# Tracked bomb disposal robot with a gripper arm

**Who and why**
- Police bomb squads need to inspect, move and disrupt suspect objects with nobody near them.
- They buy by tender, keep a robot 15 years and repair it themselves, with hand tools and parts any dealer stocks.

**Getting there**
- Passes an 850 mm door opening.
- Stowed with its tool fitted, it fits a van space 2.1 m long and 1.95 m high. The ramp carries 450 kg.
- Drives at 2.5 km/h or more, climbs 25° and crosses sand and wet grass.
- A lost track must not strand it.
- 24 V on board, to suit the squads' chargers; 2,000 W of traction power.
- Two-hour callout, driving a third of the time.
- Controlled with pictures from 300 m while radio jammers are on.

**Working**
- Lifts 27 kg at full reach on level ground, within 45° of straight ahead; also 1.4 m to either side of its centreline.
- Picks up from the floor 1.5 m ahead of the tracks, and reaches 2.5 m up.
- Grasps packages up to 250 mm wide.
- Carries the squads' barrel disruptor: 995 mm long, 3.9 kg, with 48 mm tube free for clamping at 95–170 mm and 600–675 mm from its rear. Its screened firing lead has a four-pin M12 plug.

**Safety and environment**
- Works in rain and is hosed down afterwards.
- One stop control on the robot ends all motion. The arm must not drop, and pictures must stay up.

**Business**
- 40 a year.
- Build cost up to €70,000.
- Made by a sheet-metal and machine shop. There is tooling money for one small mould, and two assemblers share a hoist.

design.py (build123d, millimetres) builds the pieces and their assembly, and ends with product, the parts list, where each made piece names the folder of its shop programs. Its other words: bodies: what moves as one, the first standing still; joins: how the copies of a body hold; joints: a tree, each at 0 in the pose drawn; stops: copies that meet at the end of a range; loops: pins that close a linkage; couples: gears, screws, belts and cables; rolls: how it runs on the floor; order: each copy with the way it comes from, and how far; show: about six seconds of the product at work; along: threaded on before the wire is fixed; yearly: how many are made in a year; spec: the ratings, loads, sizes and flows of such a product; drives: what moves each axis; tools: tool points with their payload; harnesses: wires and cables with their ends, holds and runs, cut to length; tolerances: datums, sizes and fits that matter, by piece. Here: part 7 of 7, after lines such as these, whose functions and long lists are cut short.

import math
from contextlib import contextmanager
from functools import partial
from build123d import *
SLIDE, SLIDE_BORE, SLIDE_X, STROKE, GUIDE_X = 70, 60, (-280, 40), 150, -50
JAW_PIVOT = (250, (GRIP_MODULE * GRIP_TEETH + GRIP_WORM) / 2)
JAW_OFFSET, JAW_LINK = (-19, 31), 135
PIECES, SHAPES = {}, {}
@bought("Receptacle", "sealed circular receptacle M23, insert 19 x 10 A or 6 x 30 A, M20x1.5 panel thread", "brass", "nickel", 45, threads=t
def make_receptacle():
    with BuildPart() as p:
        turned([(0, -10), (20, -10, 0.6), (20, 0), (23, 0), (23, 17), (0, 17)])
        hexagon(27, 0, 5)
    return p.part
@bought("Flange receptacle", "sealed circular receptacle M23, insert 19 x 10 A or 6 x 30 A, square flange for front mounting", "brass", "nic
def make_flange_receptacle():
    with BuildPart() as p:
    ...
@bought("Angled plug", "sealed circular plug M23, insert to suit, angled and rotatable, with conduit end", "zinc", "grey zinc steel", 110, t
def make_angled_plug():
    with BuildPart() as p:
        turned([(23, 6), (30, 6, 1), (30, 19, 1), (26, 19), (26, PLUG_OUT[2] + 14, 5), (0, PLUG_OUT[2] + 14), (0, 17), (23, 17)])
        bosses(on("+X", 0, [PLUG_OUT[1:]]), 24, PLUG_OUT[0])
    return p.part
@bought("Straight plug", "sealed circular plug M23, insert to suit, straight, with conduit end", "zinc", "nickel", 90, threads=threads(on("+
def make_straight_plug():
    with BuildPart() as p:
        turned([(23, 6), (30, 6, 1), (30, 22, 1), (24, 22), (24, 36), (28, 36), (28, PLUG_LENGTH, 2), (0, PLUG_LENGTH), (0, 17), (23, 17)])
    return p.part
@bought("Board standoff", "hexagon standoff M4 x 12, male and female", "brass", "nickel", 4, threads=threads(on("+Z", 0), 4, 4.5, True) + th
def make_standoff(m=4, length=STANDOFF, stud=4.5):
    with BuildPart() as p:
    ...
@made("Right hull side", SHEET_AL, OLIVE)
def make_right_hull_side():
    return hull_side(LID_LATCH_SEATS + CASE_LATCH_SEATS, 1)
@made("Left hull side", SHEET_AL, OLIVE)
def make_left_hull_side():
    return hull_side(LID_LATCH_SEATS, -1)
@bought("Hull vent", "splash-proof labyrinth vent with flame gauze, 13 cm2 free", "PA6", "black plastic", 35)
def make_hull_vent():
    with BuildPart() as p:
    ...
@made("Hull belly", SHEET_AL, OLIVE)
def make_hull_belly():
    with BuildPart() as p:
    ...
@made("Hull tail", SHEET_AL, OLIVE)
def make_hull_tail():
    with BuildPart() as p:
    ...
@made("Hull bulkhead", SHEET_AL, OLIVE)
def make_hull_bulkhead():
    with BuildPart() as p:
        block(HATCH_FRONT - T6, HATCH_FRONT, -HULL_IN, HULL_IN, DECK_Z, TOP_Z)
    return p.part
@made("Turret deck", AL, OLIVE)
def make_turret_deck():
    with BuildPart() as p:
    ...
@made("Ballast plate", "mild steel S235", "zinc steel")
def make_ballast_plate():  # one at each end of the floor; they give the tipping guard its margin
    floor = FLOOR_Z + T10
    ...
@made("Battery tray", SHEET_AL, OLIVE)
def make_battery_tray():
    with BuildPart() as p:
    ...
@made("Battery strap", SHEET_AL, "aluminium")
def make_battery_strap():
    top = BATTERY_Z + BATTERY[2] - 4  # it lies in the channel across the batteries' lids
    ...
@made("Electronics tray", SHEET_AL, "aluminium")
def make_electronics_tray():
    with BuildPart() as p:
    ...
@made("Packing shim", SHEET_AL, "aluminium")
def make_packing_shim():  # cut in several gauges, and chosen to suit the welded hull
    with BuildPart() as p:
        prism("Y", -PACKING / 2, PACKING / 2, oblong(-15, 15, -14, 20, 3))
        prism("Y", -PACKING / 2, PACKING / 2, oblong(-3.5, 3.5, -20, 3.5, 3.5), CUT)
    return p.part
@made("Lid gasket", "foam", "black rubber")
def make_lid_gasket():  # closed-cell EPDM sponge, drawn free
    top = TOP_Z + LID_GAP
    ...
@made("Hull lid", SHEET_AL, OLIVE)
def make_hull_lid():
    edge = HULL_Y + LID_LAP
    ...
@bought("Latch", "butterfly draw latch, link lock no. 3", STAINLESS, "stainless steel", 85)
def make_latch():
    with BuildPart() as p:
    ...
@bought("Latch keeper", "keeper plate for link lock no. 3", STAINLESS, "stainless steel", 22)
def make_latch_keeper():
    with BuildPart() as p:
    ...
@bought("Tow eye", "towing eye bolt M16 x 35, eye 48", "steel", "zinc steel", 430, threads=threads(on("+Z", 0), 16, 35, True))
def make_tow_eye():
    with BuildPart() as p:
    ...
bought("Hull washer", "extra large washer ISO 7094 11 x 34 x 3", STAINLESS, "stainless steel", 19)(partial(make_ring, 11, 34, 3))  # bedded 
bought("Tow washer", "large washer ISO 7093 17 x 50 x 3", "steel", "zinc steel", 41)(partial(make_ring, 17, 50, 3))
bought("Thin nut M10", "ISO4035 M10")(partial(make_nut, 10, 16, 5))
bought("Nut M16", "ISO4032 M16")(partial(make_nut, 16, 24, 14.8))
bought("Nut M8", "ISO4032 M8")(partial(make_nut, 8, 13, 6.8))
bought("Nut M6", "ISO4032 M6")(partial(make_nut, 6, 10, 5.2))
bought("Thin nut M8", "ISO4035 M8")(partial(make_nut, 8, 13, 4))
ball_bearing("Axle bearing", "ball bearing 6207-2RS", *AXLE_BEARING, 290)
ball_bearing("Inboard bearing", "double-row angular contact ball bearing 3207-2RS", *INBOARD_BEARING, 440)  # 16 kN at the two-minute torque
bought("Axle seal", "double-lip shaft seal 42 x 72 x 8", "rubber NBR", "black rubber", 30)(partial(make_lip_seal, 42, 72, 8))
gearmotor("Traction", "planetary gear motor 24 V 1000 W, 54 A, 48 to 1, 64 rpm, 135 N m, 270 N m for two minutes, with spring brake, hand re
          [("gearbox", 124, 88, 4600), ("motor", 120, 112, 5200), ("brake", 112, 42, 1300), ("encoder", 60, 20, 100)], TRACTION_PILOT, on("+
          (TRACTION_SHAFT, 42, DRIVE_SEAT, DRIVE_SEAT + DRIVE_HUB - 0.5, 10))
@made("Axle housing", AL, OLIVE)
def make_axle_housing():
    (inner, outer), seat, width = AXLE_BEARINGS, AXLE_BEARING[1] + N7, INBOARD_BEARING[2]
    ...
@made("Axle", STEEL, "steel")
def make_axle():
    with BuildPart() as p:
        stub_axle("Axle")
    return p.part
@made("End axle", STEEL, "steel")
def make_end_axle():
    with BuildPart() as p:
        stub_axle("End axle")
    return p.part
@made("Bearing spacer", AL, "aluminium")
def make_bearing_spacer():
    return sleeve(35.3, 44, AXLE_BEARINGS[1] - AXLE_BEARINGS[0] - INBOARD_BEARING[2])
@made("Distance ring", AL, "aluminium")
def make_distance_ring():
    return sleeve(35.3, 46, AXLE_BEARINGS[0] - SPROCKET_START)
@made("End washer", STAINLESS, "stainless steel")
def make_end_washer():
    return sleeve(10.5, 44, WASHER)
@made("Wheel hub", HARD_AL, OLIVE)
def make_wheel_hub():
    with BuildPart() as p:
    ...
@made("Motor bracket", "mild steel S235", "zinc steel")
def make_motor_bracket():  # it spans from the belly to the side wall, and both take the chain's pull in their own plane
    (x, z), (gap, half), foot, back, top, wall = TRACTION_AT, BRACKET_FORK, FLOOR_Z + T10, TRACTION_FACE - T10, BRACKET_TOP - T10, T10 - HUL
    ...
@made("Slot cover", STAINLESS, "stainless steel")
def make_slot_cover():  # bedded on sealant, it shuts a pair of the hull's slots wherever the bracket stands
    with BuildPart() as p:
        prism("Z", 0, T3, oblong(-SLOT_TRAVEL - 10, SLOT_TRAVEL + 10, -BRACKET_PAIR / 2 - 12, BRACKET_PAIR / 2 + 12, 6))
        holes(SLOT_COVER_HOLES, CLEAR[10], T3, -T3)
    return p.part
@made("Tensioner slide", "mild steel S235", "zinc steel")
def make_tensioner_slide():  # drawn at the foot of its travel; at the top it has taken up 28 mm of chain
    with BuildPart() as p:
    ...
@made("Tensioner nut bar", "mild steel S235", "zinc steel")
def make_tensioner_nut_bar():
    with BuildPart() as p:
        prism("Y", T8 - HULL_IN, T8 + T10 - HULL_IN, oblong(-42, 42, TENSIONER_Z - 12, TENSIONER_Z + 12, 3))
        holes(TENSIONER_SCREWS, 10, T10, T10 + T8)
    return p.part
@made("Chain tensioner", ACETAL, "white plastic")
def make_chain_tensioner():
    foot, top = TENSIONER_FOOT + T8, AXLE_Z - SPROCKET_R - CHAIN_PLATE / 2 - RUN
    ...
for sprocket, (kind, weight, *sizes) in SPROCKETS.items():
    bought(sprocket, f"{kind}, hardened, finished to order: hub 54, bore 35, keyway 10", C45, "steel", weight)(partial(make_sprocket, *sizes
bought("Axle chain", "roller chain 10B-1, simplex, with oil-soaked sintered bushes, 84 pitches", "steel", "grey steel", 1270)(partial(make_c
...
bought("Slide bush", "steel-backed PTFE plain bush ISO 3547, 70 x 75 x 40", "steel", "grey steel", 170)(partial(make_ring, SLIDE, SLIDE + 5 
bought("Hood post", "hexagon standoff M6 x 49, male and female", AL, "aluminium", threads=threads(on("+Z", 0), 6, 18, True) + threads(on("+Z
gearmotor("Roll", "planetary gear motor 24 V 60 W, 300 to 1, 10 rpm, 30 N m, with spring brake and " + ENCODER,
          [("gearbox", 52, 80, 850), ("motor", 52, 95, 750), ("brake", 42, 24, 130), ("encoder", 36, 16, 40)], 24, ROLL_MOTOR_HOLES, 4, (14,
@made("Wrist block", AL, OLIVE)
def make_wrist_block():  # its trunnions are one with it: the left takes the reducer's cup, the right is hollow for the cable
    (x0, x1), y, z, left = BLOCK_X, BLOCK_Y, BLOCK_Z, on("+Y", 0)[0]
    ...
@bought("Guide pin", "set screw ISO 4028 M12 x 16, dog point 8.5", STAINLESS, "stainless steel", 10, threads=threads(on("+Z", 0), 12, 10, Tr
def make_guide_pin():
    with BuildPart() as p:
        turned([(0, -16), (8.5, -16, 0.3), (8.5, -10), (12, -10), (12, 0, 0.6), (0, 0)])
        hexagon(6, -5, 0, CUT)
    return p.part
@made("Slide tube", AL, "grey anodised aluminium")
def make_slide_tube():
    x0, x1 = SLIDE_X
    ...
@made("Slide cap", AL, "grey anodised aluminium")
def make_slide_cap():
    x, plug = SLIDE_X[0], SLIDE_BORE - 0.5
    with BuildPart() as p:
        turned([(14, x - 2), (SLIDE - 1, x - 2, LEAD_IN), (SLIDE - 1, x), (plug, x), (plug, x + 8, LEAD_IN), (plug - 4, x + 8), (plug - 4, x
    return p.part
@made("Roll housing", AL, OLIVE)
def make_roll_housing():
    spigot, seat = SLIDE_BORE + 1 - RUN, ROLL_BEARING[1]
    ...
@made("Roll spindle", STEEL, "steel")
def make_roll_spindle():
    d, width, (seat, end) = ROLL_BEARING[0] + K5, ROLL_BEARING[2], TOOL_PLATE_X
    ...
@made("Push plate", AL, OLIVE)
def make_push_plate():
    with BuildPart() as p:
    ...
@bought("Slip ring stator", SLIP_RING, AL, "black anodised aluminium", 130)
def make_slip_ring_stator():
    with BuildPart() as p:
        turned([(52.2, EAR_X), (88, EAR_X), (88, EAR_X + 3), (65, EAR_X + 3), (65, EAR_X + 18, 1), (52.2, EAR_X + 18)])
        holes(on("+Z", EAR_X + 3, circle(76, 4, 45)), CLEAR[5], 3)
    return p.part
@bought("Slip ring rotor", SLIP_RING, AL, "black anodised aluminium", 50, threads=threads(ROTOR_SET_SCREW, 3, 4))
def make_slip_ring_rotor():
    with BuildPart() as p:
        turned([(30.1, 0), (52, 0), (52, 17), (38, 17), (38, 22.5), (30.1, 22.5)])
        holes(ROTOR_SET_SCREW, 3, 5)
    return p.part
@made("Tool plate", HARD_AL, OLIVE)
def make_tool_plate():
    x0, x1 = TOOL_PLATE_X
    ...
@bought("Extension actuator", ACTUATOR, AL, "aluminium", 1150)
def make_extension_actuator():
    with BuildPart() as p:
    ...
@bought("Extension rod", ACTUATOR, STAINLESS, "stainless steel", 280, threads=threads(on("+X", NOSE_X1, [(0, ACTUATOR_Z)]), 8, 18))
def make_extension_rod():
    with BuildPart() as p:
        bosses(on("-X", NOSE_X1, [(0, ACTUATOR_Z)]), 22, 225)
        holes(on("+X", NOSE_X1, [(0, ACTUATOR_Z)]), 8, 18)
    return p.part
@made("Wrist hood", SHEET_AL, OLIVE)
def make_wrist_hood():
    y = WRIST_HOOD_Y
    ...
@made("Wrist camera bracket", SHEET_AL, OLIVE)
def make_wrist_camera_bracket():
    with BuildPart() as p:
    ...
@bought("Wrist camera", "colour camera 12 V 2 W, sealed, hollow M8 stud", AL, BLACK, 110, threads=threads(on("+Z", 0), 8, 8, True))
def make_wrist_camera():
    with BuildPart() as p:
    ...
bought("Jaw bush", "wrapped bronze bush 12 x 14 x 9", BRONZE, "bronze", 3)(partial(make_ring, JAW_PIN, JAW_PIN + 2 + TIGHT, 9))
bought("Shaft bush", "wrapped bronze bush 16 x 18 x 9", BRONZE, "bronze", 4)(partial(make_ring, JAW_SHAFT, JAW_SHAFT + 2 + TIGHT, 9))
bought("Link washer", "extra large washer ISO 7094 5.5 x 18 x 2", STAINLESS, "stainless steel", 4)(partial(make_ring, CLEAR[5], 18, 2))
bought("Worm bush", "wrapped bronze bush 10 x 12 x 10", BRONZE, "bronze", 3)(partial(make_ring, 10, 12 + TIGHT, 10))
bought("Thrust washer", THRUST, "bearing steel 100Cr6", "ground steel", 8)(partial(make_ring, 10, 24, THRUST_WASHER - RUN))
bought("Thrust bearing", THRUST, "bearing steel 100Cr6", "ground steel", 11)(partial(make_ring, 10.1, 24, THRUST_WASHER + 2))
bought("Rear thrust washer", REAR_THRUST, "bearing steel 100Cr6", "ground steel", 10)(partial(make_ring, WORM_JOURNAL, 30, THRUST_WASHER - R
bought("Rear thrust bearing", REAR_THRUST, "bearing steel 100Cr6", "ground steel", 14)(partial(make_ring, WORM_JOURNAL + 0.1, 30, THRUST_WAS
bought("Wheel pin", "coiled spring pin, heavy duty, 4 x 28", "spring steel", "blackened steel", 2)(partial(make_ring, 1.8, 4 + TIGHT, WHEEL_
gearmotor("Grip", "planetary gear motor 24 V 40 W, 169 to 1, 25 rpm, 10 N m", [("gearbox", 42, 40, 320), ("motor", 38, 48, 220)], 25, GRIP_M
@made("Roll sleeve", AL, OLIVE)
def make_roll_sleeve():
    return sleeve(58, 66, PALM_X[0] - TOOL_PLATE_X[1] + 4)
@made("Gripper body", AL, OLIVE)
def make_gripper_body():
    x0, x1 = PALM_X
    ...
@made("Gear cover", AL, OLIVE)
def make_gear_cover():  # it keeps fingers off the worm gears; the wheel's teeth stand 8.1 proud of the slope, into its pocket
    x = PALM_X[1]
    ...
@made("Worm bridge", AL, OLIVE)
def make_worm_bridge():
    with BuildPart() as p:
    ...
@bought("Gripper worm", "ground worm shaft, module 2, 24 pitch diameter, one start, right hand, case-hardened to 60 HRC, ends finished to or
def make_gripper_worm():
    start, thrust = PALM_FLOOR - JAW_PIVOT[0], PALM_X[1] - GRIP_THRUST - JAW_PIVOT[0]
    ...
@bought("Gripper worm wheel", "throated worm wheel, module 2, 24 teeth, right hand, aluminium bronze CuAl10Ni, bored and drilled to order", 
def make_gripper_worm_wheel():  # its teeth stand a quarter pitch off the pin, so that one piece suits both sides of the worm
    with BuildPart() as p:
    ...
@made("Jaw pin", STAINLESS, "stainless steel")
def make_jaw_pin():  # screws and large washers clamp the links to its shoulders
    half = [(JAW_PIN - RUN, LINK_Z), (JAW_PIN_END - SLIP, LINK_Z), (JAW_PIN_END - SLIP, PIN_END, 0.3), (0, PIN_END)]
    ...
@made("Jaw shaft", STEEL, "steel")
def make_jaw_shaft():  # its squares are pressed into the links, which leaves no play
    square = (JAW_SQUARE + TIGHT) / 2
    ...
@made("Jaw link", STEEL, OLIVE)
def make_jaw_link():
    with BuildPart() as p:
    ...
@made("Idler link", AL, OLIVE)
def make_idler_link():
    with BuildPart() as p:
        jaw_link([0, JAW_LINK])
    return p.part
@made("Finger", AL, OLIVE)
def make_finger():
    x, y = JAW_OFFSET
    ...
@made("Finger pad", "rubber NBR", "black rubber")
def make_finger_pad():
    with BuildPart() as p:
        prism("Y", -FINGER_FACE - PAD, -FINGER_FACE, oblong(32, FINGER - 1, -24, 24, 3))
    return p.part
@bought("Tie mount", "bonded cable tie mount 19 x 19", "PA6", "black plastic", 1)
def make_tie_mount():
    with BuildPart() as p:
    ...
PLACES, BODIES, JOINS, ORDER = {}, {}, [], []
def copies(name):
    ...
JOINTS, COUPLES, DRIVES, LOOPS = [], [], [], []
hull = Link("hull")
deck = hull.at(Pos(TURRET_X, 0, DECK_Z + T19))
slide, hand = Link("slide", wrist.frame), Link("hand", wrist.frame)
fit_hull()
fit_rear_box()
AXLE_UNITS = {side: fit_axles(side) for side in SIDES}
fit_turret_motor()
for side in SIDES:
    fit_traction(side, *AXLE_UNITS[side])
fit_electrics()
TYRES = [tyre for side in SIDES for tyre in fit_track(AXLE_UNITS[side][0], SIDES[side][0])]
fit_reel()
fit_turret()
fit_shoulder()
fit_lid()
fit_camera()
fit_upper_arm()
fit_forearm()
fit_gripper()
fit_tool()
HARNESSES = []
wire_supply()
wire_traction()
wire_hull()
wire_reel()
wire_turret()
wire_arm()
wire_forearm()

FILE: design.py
if __name__ == "__main__":
    assembly = Compound(children=[
        *copies("Hull belly"),  # Hull belly
        *copies("Right hull side"),  # Right hull side
        *copies("Left hull side"),  # Left hull side
        *copies("Battery tray"),  # Battery tray
        *copies("Hull tail"),  # Hull tail
        *copies("Hull bulkhead"),  # Hull bulkhead
        *copies("Turret deck"),  # Turret deck
        *copies("Tow eye"),  # Tow eye
        *copies("Tow washer"),  # Tow washer
        *copies("Nut M16"),  # Nut M16
        *copies("Button screw M10x12"),  # Button screw M10x12
        *copies("Hull vent"),  # Hull vent
        *copies("Ballast plate"),  # Ballast plate
        *copies("Button screw M4x10"),  # Button screw M4x10
        *copies("Rear box shell"),  # Rear box shell
        *copies("Rear box end"),  # Rear box end
        *copies("Cable gland"),  # Cable gland
        *copies("Gland nut"),  # Gland nut
        *copies("Grommet 25x19"),  # Grommet 25x19
        *copies("Cap screw M8x20"),  # Cap screw M8x20
        *copies("Nut M8"),  # Nut M8
        *copies("Axle housing"),  # Axle housing
        *copies("Axle bearing outer ring"),  # Axle bearing outer ring
        *copies("Axle bearing inner ring"),  # Axle bearing inner ring
        *copies("End axle"),  # End axle
        *copies("Bearing spacer"),  # Bearing spacer
        *copies("Inboard bearing outer ring"),  # Inboard bearing outer ring
        *copies("Inboard bearing inner ring"),  # Inboard bearing inner ring
        *copies("Axle seal"),  # Axle seal
        *copies("Distance ring"),  # Distance ring
        *copies("Key 10x36"),  # Key 10x36
        *copies("Key 8x32"),  # Key 8x32
        *copies("Cap screw M6x20"),  # Cap screw M6x20
        *copies("Axle"),  # Axle
        *copies("Key 10x70"),  # Key 10x70
        *copies("Sprocket"),  # Sprocket
        *copies("End washer"),  # End washer
        *copies("Button screw M10x20"),  # Button screw M10x20
        *copies("Middle sprocket"),  # Middle sprocket
        *copies("Tensioner slide"),  # Tensioner slide
        *copies("Chain tensioner"),  # Chain tensioner
        *copies("Cap screw M5x12"),  # Cap screw M5x12
        *copies("Tensioner nut bar"),  # Tensioner nut bar
        *copies("Hull washer"),  # Hull washer
        *copies("Button screw M10x30"),  # Button screw M10x30
        *copies("Axle chain"),  # Axle chain
        *copies("Turret gearbox"),  # Turret gearbox
        *copies("Turret motor"),  # Turret motor
        *copies("Turret brake"),  # Turret brake
        *copies("Turret encoder"),  # Turret encoder
        *copies("Turret motor shaft"),  # Turret motor shaft
        *copies("Turret pinion"),  # Turret pinion
        *copies("Large washer"),  # Large washer
        *copies("Button screw M6x12"),  # Button screw M6x12
        *copies("Motor bracket"),  # Motor bracket
        *copies("Traction gearbox"),  # Traction gearbox
        *copies("Traction motor"),  # Traction motor
        *copies("Traction brake"),  # Traction brake
        *copies("Traction encoder"),  # Traction encoder
        *copies("Traction motor shaft"),  # Traction motor shaft
        *copies("Button screw M8x20"),  # Button screw M8x20
        *copies("Drive sprocket"),  # Drive sprocket
        *copies("Slot cover"),  # Slot cover
        *copies("Button screw M10x25"),  # Button screw M10x25
        *copies("Motor chain"),  # Motor chain
        *copies("Battery pad"),  # Battery pad
        *copies("Battery"),  # Battery
        *copies("Battery strap"),  # Battery strap
        *copies("Packing shim"),  # Packing shim
        *copies("Electronics tray"),  # Electronics tray
        *copies("Clinch nut M4"),  # Clinch nut M4
        *copies("Clinch nut M5"),  # Clinch nut M5
        *copies("Grommet 70x64"),  # Grommet 70x64
        *copies("Traction amplifier"),  # Traction amplifier
        *copies("Contactor"),  # Contactor
        *copies("Cap screw M5x10"),  # Cap screw M5x10
        *copies("Main fuse"),  # Main fuse
        *copies("Fuse block"),  # Fuse block
        *copies("Hexagon bolt M6x12"),  # Hexagon bolt M6x12
        *copies("Nut M6"),  # Nut M6
        *copies("Inclinometer"),  # Inclinometer
        *copies("Board standoff"),  # Board standoff
        *copies("Controller board"),  # Controller board
        *copies("Button screw M4x8"),  # Button screw M4x8
        *copies("Wheel hub"),  # Wheel hub
        *copies("Tyre"),  # Tyre
        *copies("Rim"),  # Rim
        *copies("Hexagon bolt M12x20"),  # Hexagon bolt M12x20
        *copies("Track belt"),  # Track belt
        *copies("Track shoe"),  # Track shoe
        *copies("Track rivet"),  # Track rivet
        *copies("Right reel cheek"),  # Right reel cheek
        *copies("Wind bush"),  # Wind bush
        *copies("Cap screw M5x16"),  # Cap screw M5x16
        *copies("Reel gearbox"),  # Reel gearbox
        *copies("Reel motor"),  # Reel motor
        *copies("Reel motor shaft"),  # Reel motor shaft
        *copies("Button screw M4x16"),  # Button screw M4x16
        *copies("Spool pulley"),  # Spool pulley
        *copies("Wind nut"),  # Wind nut
        *copies("Wind screw"),  # Wind screw
        *copies("Wind fork"),  # Wind fork
        *copies("Button screw M3x8"),  # Button screw M3x8
        *copies("Guide roller"),  # Guide roller
        *copies("Fibre guide bar"),  # Fibre guide bar
        *copies("Wind pulley"),  # Wind pulley
        *copies("Wind belt"),  # Wind belt
        *copies("Spool axle"),  # Spool axle
        *copies("Key 5x20"),  # Key 5x20
        *copies("Set screw M4x6"),  # Set screw M4x6
        *copies("Fibre spool"),  # Fibre spool
        *copies("Left reel cheek"),  # Left reel cheek
        *copies("Spool bush"),  # Spool bush
        *copies("Rotary joint stator"),  # Rotary joint stator
        *copies("Rotary joint rotor"),  # Rotary joint rotor
        *copies("Guide mast"),  # Guide mast
        *copies("Cap screw M8x12"),  # Cap screw M8x12
        *copies("Cap screw M8x30"),  # Cap screw M8x30
        *copies("Fibre eye"),  # Fibre eye
        *copies("Sheave post"),  # Sheave post
        *copies("Fibre sheave"),  # Fibre sheave
        *copies("Shoulder screw"),  # Shoulder screw
        *copies("Radio"),  # Radio
        *copies("Cap screw M4x12"),  # Cap screw M4x12
        *copies("Guard post"),  # Guard post
        *copies("Radio guard rim"),  # Radio guard rim
        *copies("Radio guard face"),  # Radio guard face
        *copies("Shield post"),  # Shield post
        *copies("Reel roof"),  # Reel roof
        *copies("Button screw M5x16"),  # Button screw M5x16
        *copies("Whip aerial"),  # Whip aerial
        *copies("Stub aerial"),  # Stub aerial
        *copies("Thin nut M10"),  # Thin nut M10
        *copies("Reel shield"),  # Reel shield
        *copies("Cover hinge"),  # Cover hinge
        *copies("Button screw M3x6"),  # Button screw M3x6
        *copies("Rear box cover"),  # Rear box cover
        *copies("Hinge leaf"),  # Hinge leaf
        *copies("Dowel 10x24"),  # Dowel 10x24
        *copies("Pedestal"),  # Pedestal
        *copies("Cap screw M12x90"),  # Cap screw M12x90
        *copies("Slewing outer ring"),  # Slewing outer ring
        *copies("Slewing inner ring"),  # Slewing inner ring
        *copies("Gear spacer"),  # Gear spacer
        *copies("Dowel 12x40"),  # Dowel 12x40
        *copies("Turret gear"),  # Turret gear
        *copies("Cap screw M8x90"),  # Cap screw M8x90
        *copies("Cap screw M8x35"),  # Cap screw M8x35
        *copies("Dowel 12x50"),  # Dowel 12x50
        *copies("Button screw M8x12"),  # Button screw M8x12
        *copies("Turret plate"),  # Turret plate
        *copies("Dowel 8x30"),  # Dowel 8x30
        *copies("Drip collar"),  # Drip collar
        *copies("Right cheek"),  # Right cheek
        *copies("Shoulder bearing cup"),  # Shoulder bearing cup
        *copies("Shoulder seal"),  # Shoulder seal
        *copies("Cap screw M10x30"),  # Cap screw M10x30
        *copies("Cheek stay"),  # Cheek stay
        *copies("Shoulder shaft"),  # Shoulder shaft
        *copies("Key 14x80"),  # Key 14x80
        *copies("Shoulder gear"),  # Shoulder gear
        *copies("Shim pack"),  # Shim pack
        *copies("Shoulder bearing cone"),  # Shoulder bearing cone
        *copies("Left cheek"),  # Left cheek
        *copies("Pinion needle bearing"),  # Pinion needle bearing
        *copies("Shoulder gearbox"),  # Shoulder gearbox
        *copies("Shoulder motor"),  # Shoulder motor
        *copies("Shoulder brake"),  # Shoulder brake
        *copies("Shoulder encoder"),  # Shoulder encoder
        *copies("Shoulder motor shaft"),  # Shoulder motor shaft
        *copies("Shoulder pinion"),  # Shoulder pinion
        *copies("Pinion bearing outer ring"),  # Pinion bearing outer ring
        *copies("Pinion bearing inner ring"),  # Pinion bearing inner ring
        *copies("Key 14x32"),  # Key 14x32
        *copies("Cheek seal"),  # Cheek seal
        *copies("Motor tray"),  # Motor tray
        *copies("Motor tray back"),  # Motor tray back
        *copies("Motor tray front"),  # Motor tray front
        *copies("Skirt seal"),  # Skirt seal
        *copies("Skirt spacer"),  # Skirt spacer
        *copies("Grommet 16x4"),  # Grommet 16x4
        *copies("Turret board"),  # Turret board
        *copies("Button screw M6x20"),  # Button screw M6x20
        *copies("Shoulder shroud"),  # Shoulder shroud
        *copies("Grommet 22x16"),  # Grommet 22x16
        *copies("Shroud seal"),  # Shroud seal
        *copies("Limit sensor"),  # Limit sensor
        *copies("Cap screw M4x30"),  # Cap screw M4x30
        *copies("Receptacle"),  # Receptacle
        *copies("Hose clamp"),  # Hose clamp
        *copies("Cap screw M6x30"),  # Cap screw M6x30
        *copies("Hull lid"),  # Hull lid
        *copies("Lid gasket"),  # Lid gasket
        *copies("Straight plug"),  # Straight plug
        *copies("Latch"),  # Latch
        *copies("Case shell"),  # Case shell
        *copies("Case front"),  # Case front
        *copies("Case rear"),  # Case rear
        *copies("Stop button"),  # Stop button
        *copies("Key switch"),  # Key switch
        *copies("Pilot lamp"),  # Pilot lamp
        *copies("Panel nut"),  # Panel nut
        *copies("Microphone"),  # Microphone
        *copies("Thin nut M8"),  # Thin nut M8
        *copies("Latch keeper"),  # Latch keeper
        *copies("Button screw M5x8"),  # Button screw M5x8
        *copies("Case panel"),  # Case panel
        *copies("Case window"),  # Case window
        *copies("Motor box shell"),  # Motor box shell
        *copies("Motor box left side"),  # Motor box left side
        *copies("Motor box right side"),  # Motor box right side
        *copies("Pan gearbox"),  # Pan gearbox
        *copies("Pan table"),  # Pan table
        *copies("Button screw M5x10"),  # Button screw M5x10
        *copies("Dowel 20x40"),  # Dowel 20x40
        *copies("Yoke base"),  # Yoke base
        *copies("Grommet 16x7"),  # Grommet 16x7
        *copies("Button screw M5x20"),  # Button screw M5x20
        *copies("Right upright"),  # Right upright
        *copies("Tilt gearbox"),  # Tilt gearbox
        *copies("Tilt motor"),  # Tilt motor
        *copies("Tilt motor shaft"),  # Tilt motor shaft
        *copies("Button screw M4x12"),  # Button screw M4x12
        *copies("Camera tube"),  # Camera tube
        *copies("Tilt hub"),  # Tilt hub
        *copies("Tilt pivot"),  # Tilt pivot
        *copies("Lamp"),  # Lamp
        *copies("Set screw M5x6"),  # Set screw M5x6
        *copies("Left upright"),  # Left upright
        *copies("Tilt bush"),  # Tilt bush
        *copies("Camera back"),  # Camera back
        *copies("Zoom camera"),  # Zoom camera
        *copies("Button screw M4x20"),  # Button screw M4x20
        *copies("Camera bezel"),  # Camera bezel
        *copies("Camera window"),  # Camera window
        *copies("Arm tube"),  # Arm tube
        *copies("Arm rib"),  # Arm rib
        *copies("Arm wing"),  # Arm wing
        *copies("Arm tube end"),  # Arm tube end
        *copies("Hood seal"),  # Hood seal
        *copies("Elbow housing"),  # Elbow housing
        *copies("Elbow bearing outer ring"),  # Elbow bearing outer ring
        *copies("Elbow bearing inner ring"),  # Elbow bearing inner ring
        *copies("Tail bush"),  # Tail bush
        *copies("Sealing cap"),  # Sealing cap
        *copies("Elbow shaft"),  # Elbow shaft
        *copies("Key 12x70"),  # Key 12x70
        *copies("Elbow worm wheel"),  # Elbow worm wheel
        *copies("Elbow worm"),  # Elbow worm
        *copies("Worm seal"),  # Worm seal
        *copies("Worm bearing outer ring"),  # Worm bearing outer ring
        *copies("Worm bearing inner ring"),  # Worm bearing inner ring
        *copies("Worm nut"),  # Worm nut
        *copies("Dowel 12x45"),  # Dowel 12x45
        *copies("Elbow cover"),  # Elbow cover
        *copies("Button screw M5x25"),  # Button screw M5x25
        *copies("Worm tail cover"),  # Worm tail cover
        *copies("Hub seal"),  # Hub seal
        *copies("Tongue shim"),  # Tongue shim
        *copies("Elbow motor adapter"),  # Elbow motor adapter
        *copies("Elbow gearbox"),  # Elbow gearbox
        *copies("Elbow motor"),  # Elbow motor
        *copies("Elbow brake"),  # Elbow brake
        *copies("Elbow encoder"),  # Elbow encoder
        *copies("Elbow motor shaft"),  # Elbow motor shaft
        *copies("Cap screw M5x20"),  # Cap screw M5x20
        *copies("Cap screw M6x50"),  # Cap screw M6x50
        *copies("Key 12x28"),  # Key 12x28
        *copies("Pull dowel"),  # Pull dowel
        *copies("Arm board"),  # Arm board
        *copies("Flange receptacle"),  # Flange receptacle
        *copies("Cap screw M3x8"),  # Cap screw M3x8
        *copies("Root plate"),  # Root plate
        *copies("Button screw M8x35"),  # Button screw M8x35
        *copies("Shoulder hub"),  # Shoulder hub
        *copies("Cap screw M8x25"),  # Cap screw M8x25
        *copies("Pivot cap"),  # Pivot cap
        *copies("Left root plate"),  # Left root plate
        *copies("Arm hood"),  # Arm hood
        *copies("Right hood side"),  # Right hood side
        *copies("Left hood side"),  # Left hood side
        *copies("Button screw M5x12"),  # Button screw M5x12
        *copies("Strap loop"),  # Strap loop
        *copies("Right forearm plate"),  # Right forearm plate

        *copies("Right wrist bearing outer ring"),  # Right wrist bearing outer ring
        *copies("Right wrist bearing inner ring"),  # Right wrist bearing inner ring
        *copies("Bearing retainer"),  # Bearing retainer
        *copies("Grommet 32x26"),  # Grommet 32x26
        *copies("Forearm bottom"),  # Forearm bottom
        *copies("Elbow hub"),  # Elbow hub
        *copies("Cap gasket"),  # Cap gasket
        *copies("Elbow cap"),  # Elbow cap
        *copies("Wrist block"),  # Wrist block
        *copies("Slide bush"),  # Slide bush
        *copies("Roll housing"),  # Roll housing
        *copies("Roll gearbox"),  # Roll gearbox
        *copies("Roll motor"),  # Roll motor
        *copies("Roll brake"),  # Roll brake
        *copies("Roll encoder"),  # Roll encoder
        *copies("Roll motor shaft"),  # Roll motor shaft
        *copies("Roll spindle"),  # Roll spindle
        *copies("Roll bearing outer ring"),  # Roll bearing outer ring
        *copies("Roll bearing inner ring"),  # Roll bearing inner ring
        *copies("Slide tube"),  # Slide tube
        *copies("Set screw M6x8"),  # Set screw M6x8
        *copies("Guide pin"),  # Guide pin
        *copies("Extension actuator"),  # Extension actuator
        *copies("Extension rod"),  # Extension rod
        *copies("Hood post"),  # Hood post
        *copies("Push plate"),  # Push plate
        *copies("Slip ring stator"),  # Slip ring stator
        *copies("Slip ring rotor"),  # Slip ring rotor
        *copies("Set screw M3x4"),  # Set screw M3x4
        *copies("Key 8x18"),  # Key 8x18
        *copies("Tool plate"),  # Tool plate
        *copies("Trunnion cap"),  # Trunnion cap
        *copies("Left forearm plate"),  # Left forearm plate
        *copies("Left wrist bearing outer ring"),  # Left wrist bearing outer ring
        *copies("Left wrist bearing inner ring"),  # Left wrist bearing inner ring
        *copies("Pitch housing"),  # Pitch housing
        *copies("Trunnion washer"),  # Trunnion washer
        *copies("Flexspline"),  # Flexspline
        *copies("Flexspline washer"),  # Flexspline washer
        *copies("Circular spline"),  # Circular spline
        *copies("Cap screw M6x60"),  # Cap screw M6x60
        *copies("Pitch lid"),  # Pitch lid
        *copies("Pitch gearbox"),  # Pitch gearbox
        *copies("Pitch motor"),  # Pitch motor
        *copies("Pitch brake"),  # Pitch brake
        *copies("Pitch encoder"),  # Pitch encoder
        *copies("Pitch motor shaft"),  # Pitch motor shaft
        *copies("Wave generator"),  # Wave generator
        *copies("Cap screw M6x65"),  # Cap screw M6x65
        *copies("Slide cap"),  # Slide cap
        *copies("Grommet 14x7"),  # Grommet 14x7
        *copies("Forearm top"),  # Forearm top
        *copies("Accessory socket"),  # Accessory socket
        *copies("Cable cover"),  # Cable cover
        *copies("Button screw M4x40"),  # Button screw M4x40
        *copies("Small inspection cap"),  # Small inspection cap
        *copies("Large inspection cap"),  # Large inspection cap
        *copies("Wrist hood"),  # Wrist hood
        *copies("Wrist camera bracket"),  # Wrist camera bracket
        *copies("Wrist camera"),  # Wrist camera
        *copies("Button screw M6x16"),  # Button screw M6x16
        *copies("Gripper body"),  # Gripper body
        *copies("Shaft bush"),  # Shaft bush
        *copies("Jaw bush"),  # Jaw bush
        *copies("Grip gearbox"),  # Grip gearbox
        *copies("Grip motor"),  # Grip motor
        *copies("Grip motor shaft"),  # Grip motor shaft
        *copies("Cap screw M3x14"),  # Cap screw M3x14
        *copies("Rear thrust bearing"),  # Rear thrust bearing
        *copies("Rear thrust washer"),  # Rear thrust washer
        *copies("Gripper worm"),  # Gripper worm
        *copies("Roll sleeve"),  # Roll sleeve
        *copies("Cap screw M6x130"),  # Cap screw M6x130
        *copies("Thrust washer"),  # Thrust washer
        *copies("Thrust bearing"),  # Thrust bearing
        *copies("Worm bridge"),  # Worm bridge
        *copies("Worm bush"),  # Worm bush
        *copies("Cap screw M4x25"),  # Cap screw M4x25
        *copies("Gripper worm wheel"),  # Gripper worm wheel
        *copies("Jaw shaft"),  # Jaw shaft
        *copies("Wheel pin"),  # Wheel pin
        *copies("Jaw pin"),  # Jaw pin
        *copies("Gear cover"),  # Gear cover
        *copies("Jaw link"),  # Jaw link
        *copies("Idler link"),  # Idler link
        *copies("Link washer"),  # Link washer
        *copies("Finger"),  # Finger
        *copies("Finger pad"),  # Finger pad
        *copies("Tool post"),  # Tool post
        *copies("Cap screw M6x16"),  # Cap screw M6x16
        *copies("Tool rail"),  # Tool rail
        *copies("Tool saddle"),  # Tool saddle
        *copies("Button screw M6x25"),  # Button screw M6x25
        *copies("Barrel tool"),  # Barrel tool
        *copies("Tool clamp cap"),  # Tool clamp cap
        *copies("Angled plug"),  # Angled plug
        *copies("Tie mount"),  # Tie mount
    ])

product = {
    "name": "Tracked bomb disposal robot",
    "yearly": 40,
    "pieces": PIECES,
    "bodies": BODIES,
    "joins": JOINS,
    "joints": JOINTS,
    "couples": COUPLES,
    "loops": LOOPS,
    "drives": DRIVES,
    "stops": [{"joint": "extension", "at": at, "between": ["Slide tube-1", "Guide pin-1"]} for at in (0, STROKE)],
    "rolls": {"along": [1, 0, 0], "wheels": TYRES, "driven_by": "right middle wheel"},
    "tools": [{"on": "Gripper body-1", "at": hand.point(JAW_PIVOT[0] + JAW_LINK + 60), "payload_kg": 27}],  # on level ground: at full reach within 45 degrees of straight ahead, and to 1.6 m abeam, as the tipping guard allows
    # The elbow head's dowels pass right through the outer piece, so their holes are reamed through both once these are screwed together:
    # the cover's on the empty housing, with a mandrel in the two bearing seats. Each piece's program lists that reamer too
    "tolerances": {"together": [["Elbow housing", "Elbow cover"], ["Arm tube", "Elbow housing"]]},
    "harnesses": HARNESSES,
    "order": ORDER,
    "show": [
        {"move": {"right middle wheel": 170, "left middle wheel": 170, "spool": 650, "camera pan": 60, "camera tilt": 31}, "seconds": 1.5},
        {"move": {"elbow": 70, "camera pan": 0}, "seconds": 1},
        {"move": {"turret": -25, "shoulder": -61, "elbow": 90, "wrist pitch": -25, "grip": 70, "camera tilt": 0}, "seconds": 2},
        {"move": {"extension": STROKE}, "seconds": 0.7},
        {"move": {"grip": 20}, "seconds": 0.7},
        {"move": {"turret": 35, "shoulder": -40, "elbow": 115, "wrist pitch": 0, "extension": 0, "wrist roll": 180}, "seconds": 2},
        {"move": {"turret": 0, "right middle wheel": 0, "left middle wheel": 0, "spool": 0}, "seconds": 1.5},
    ],
    "spec": {"size": [None, 737, None], "grams": 426000, "volts": 24, "watts": 2000},
}
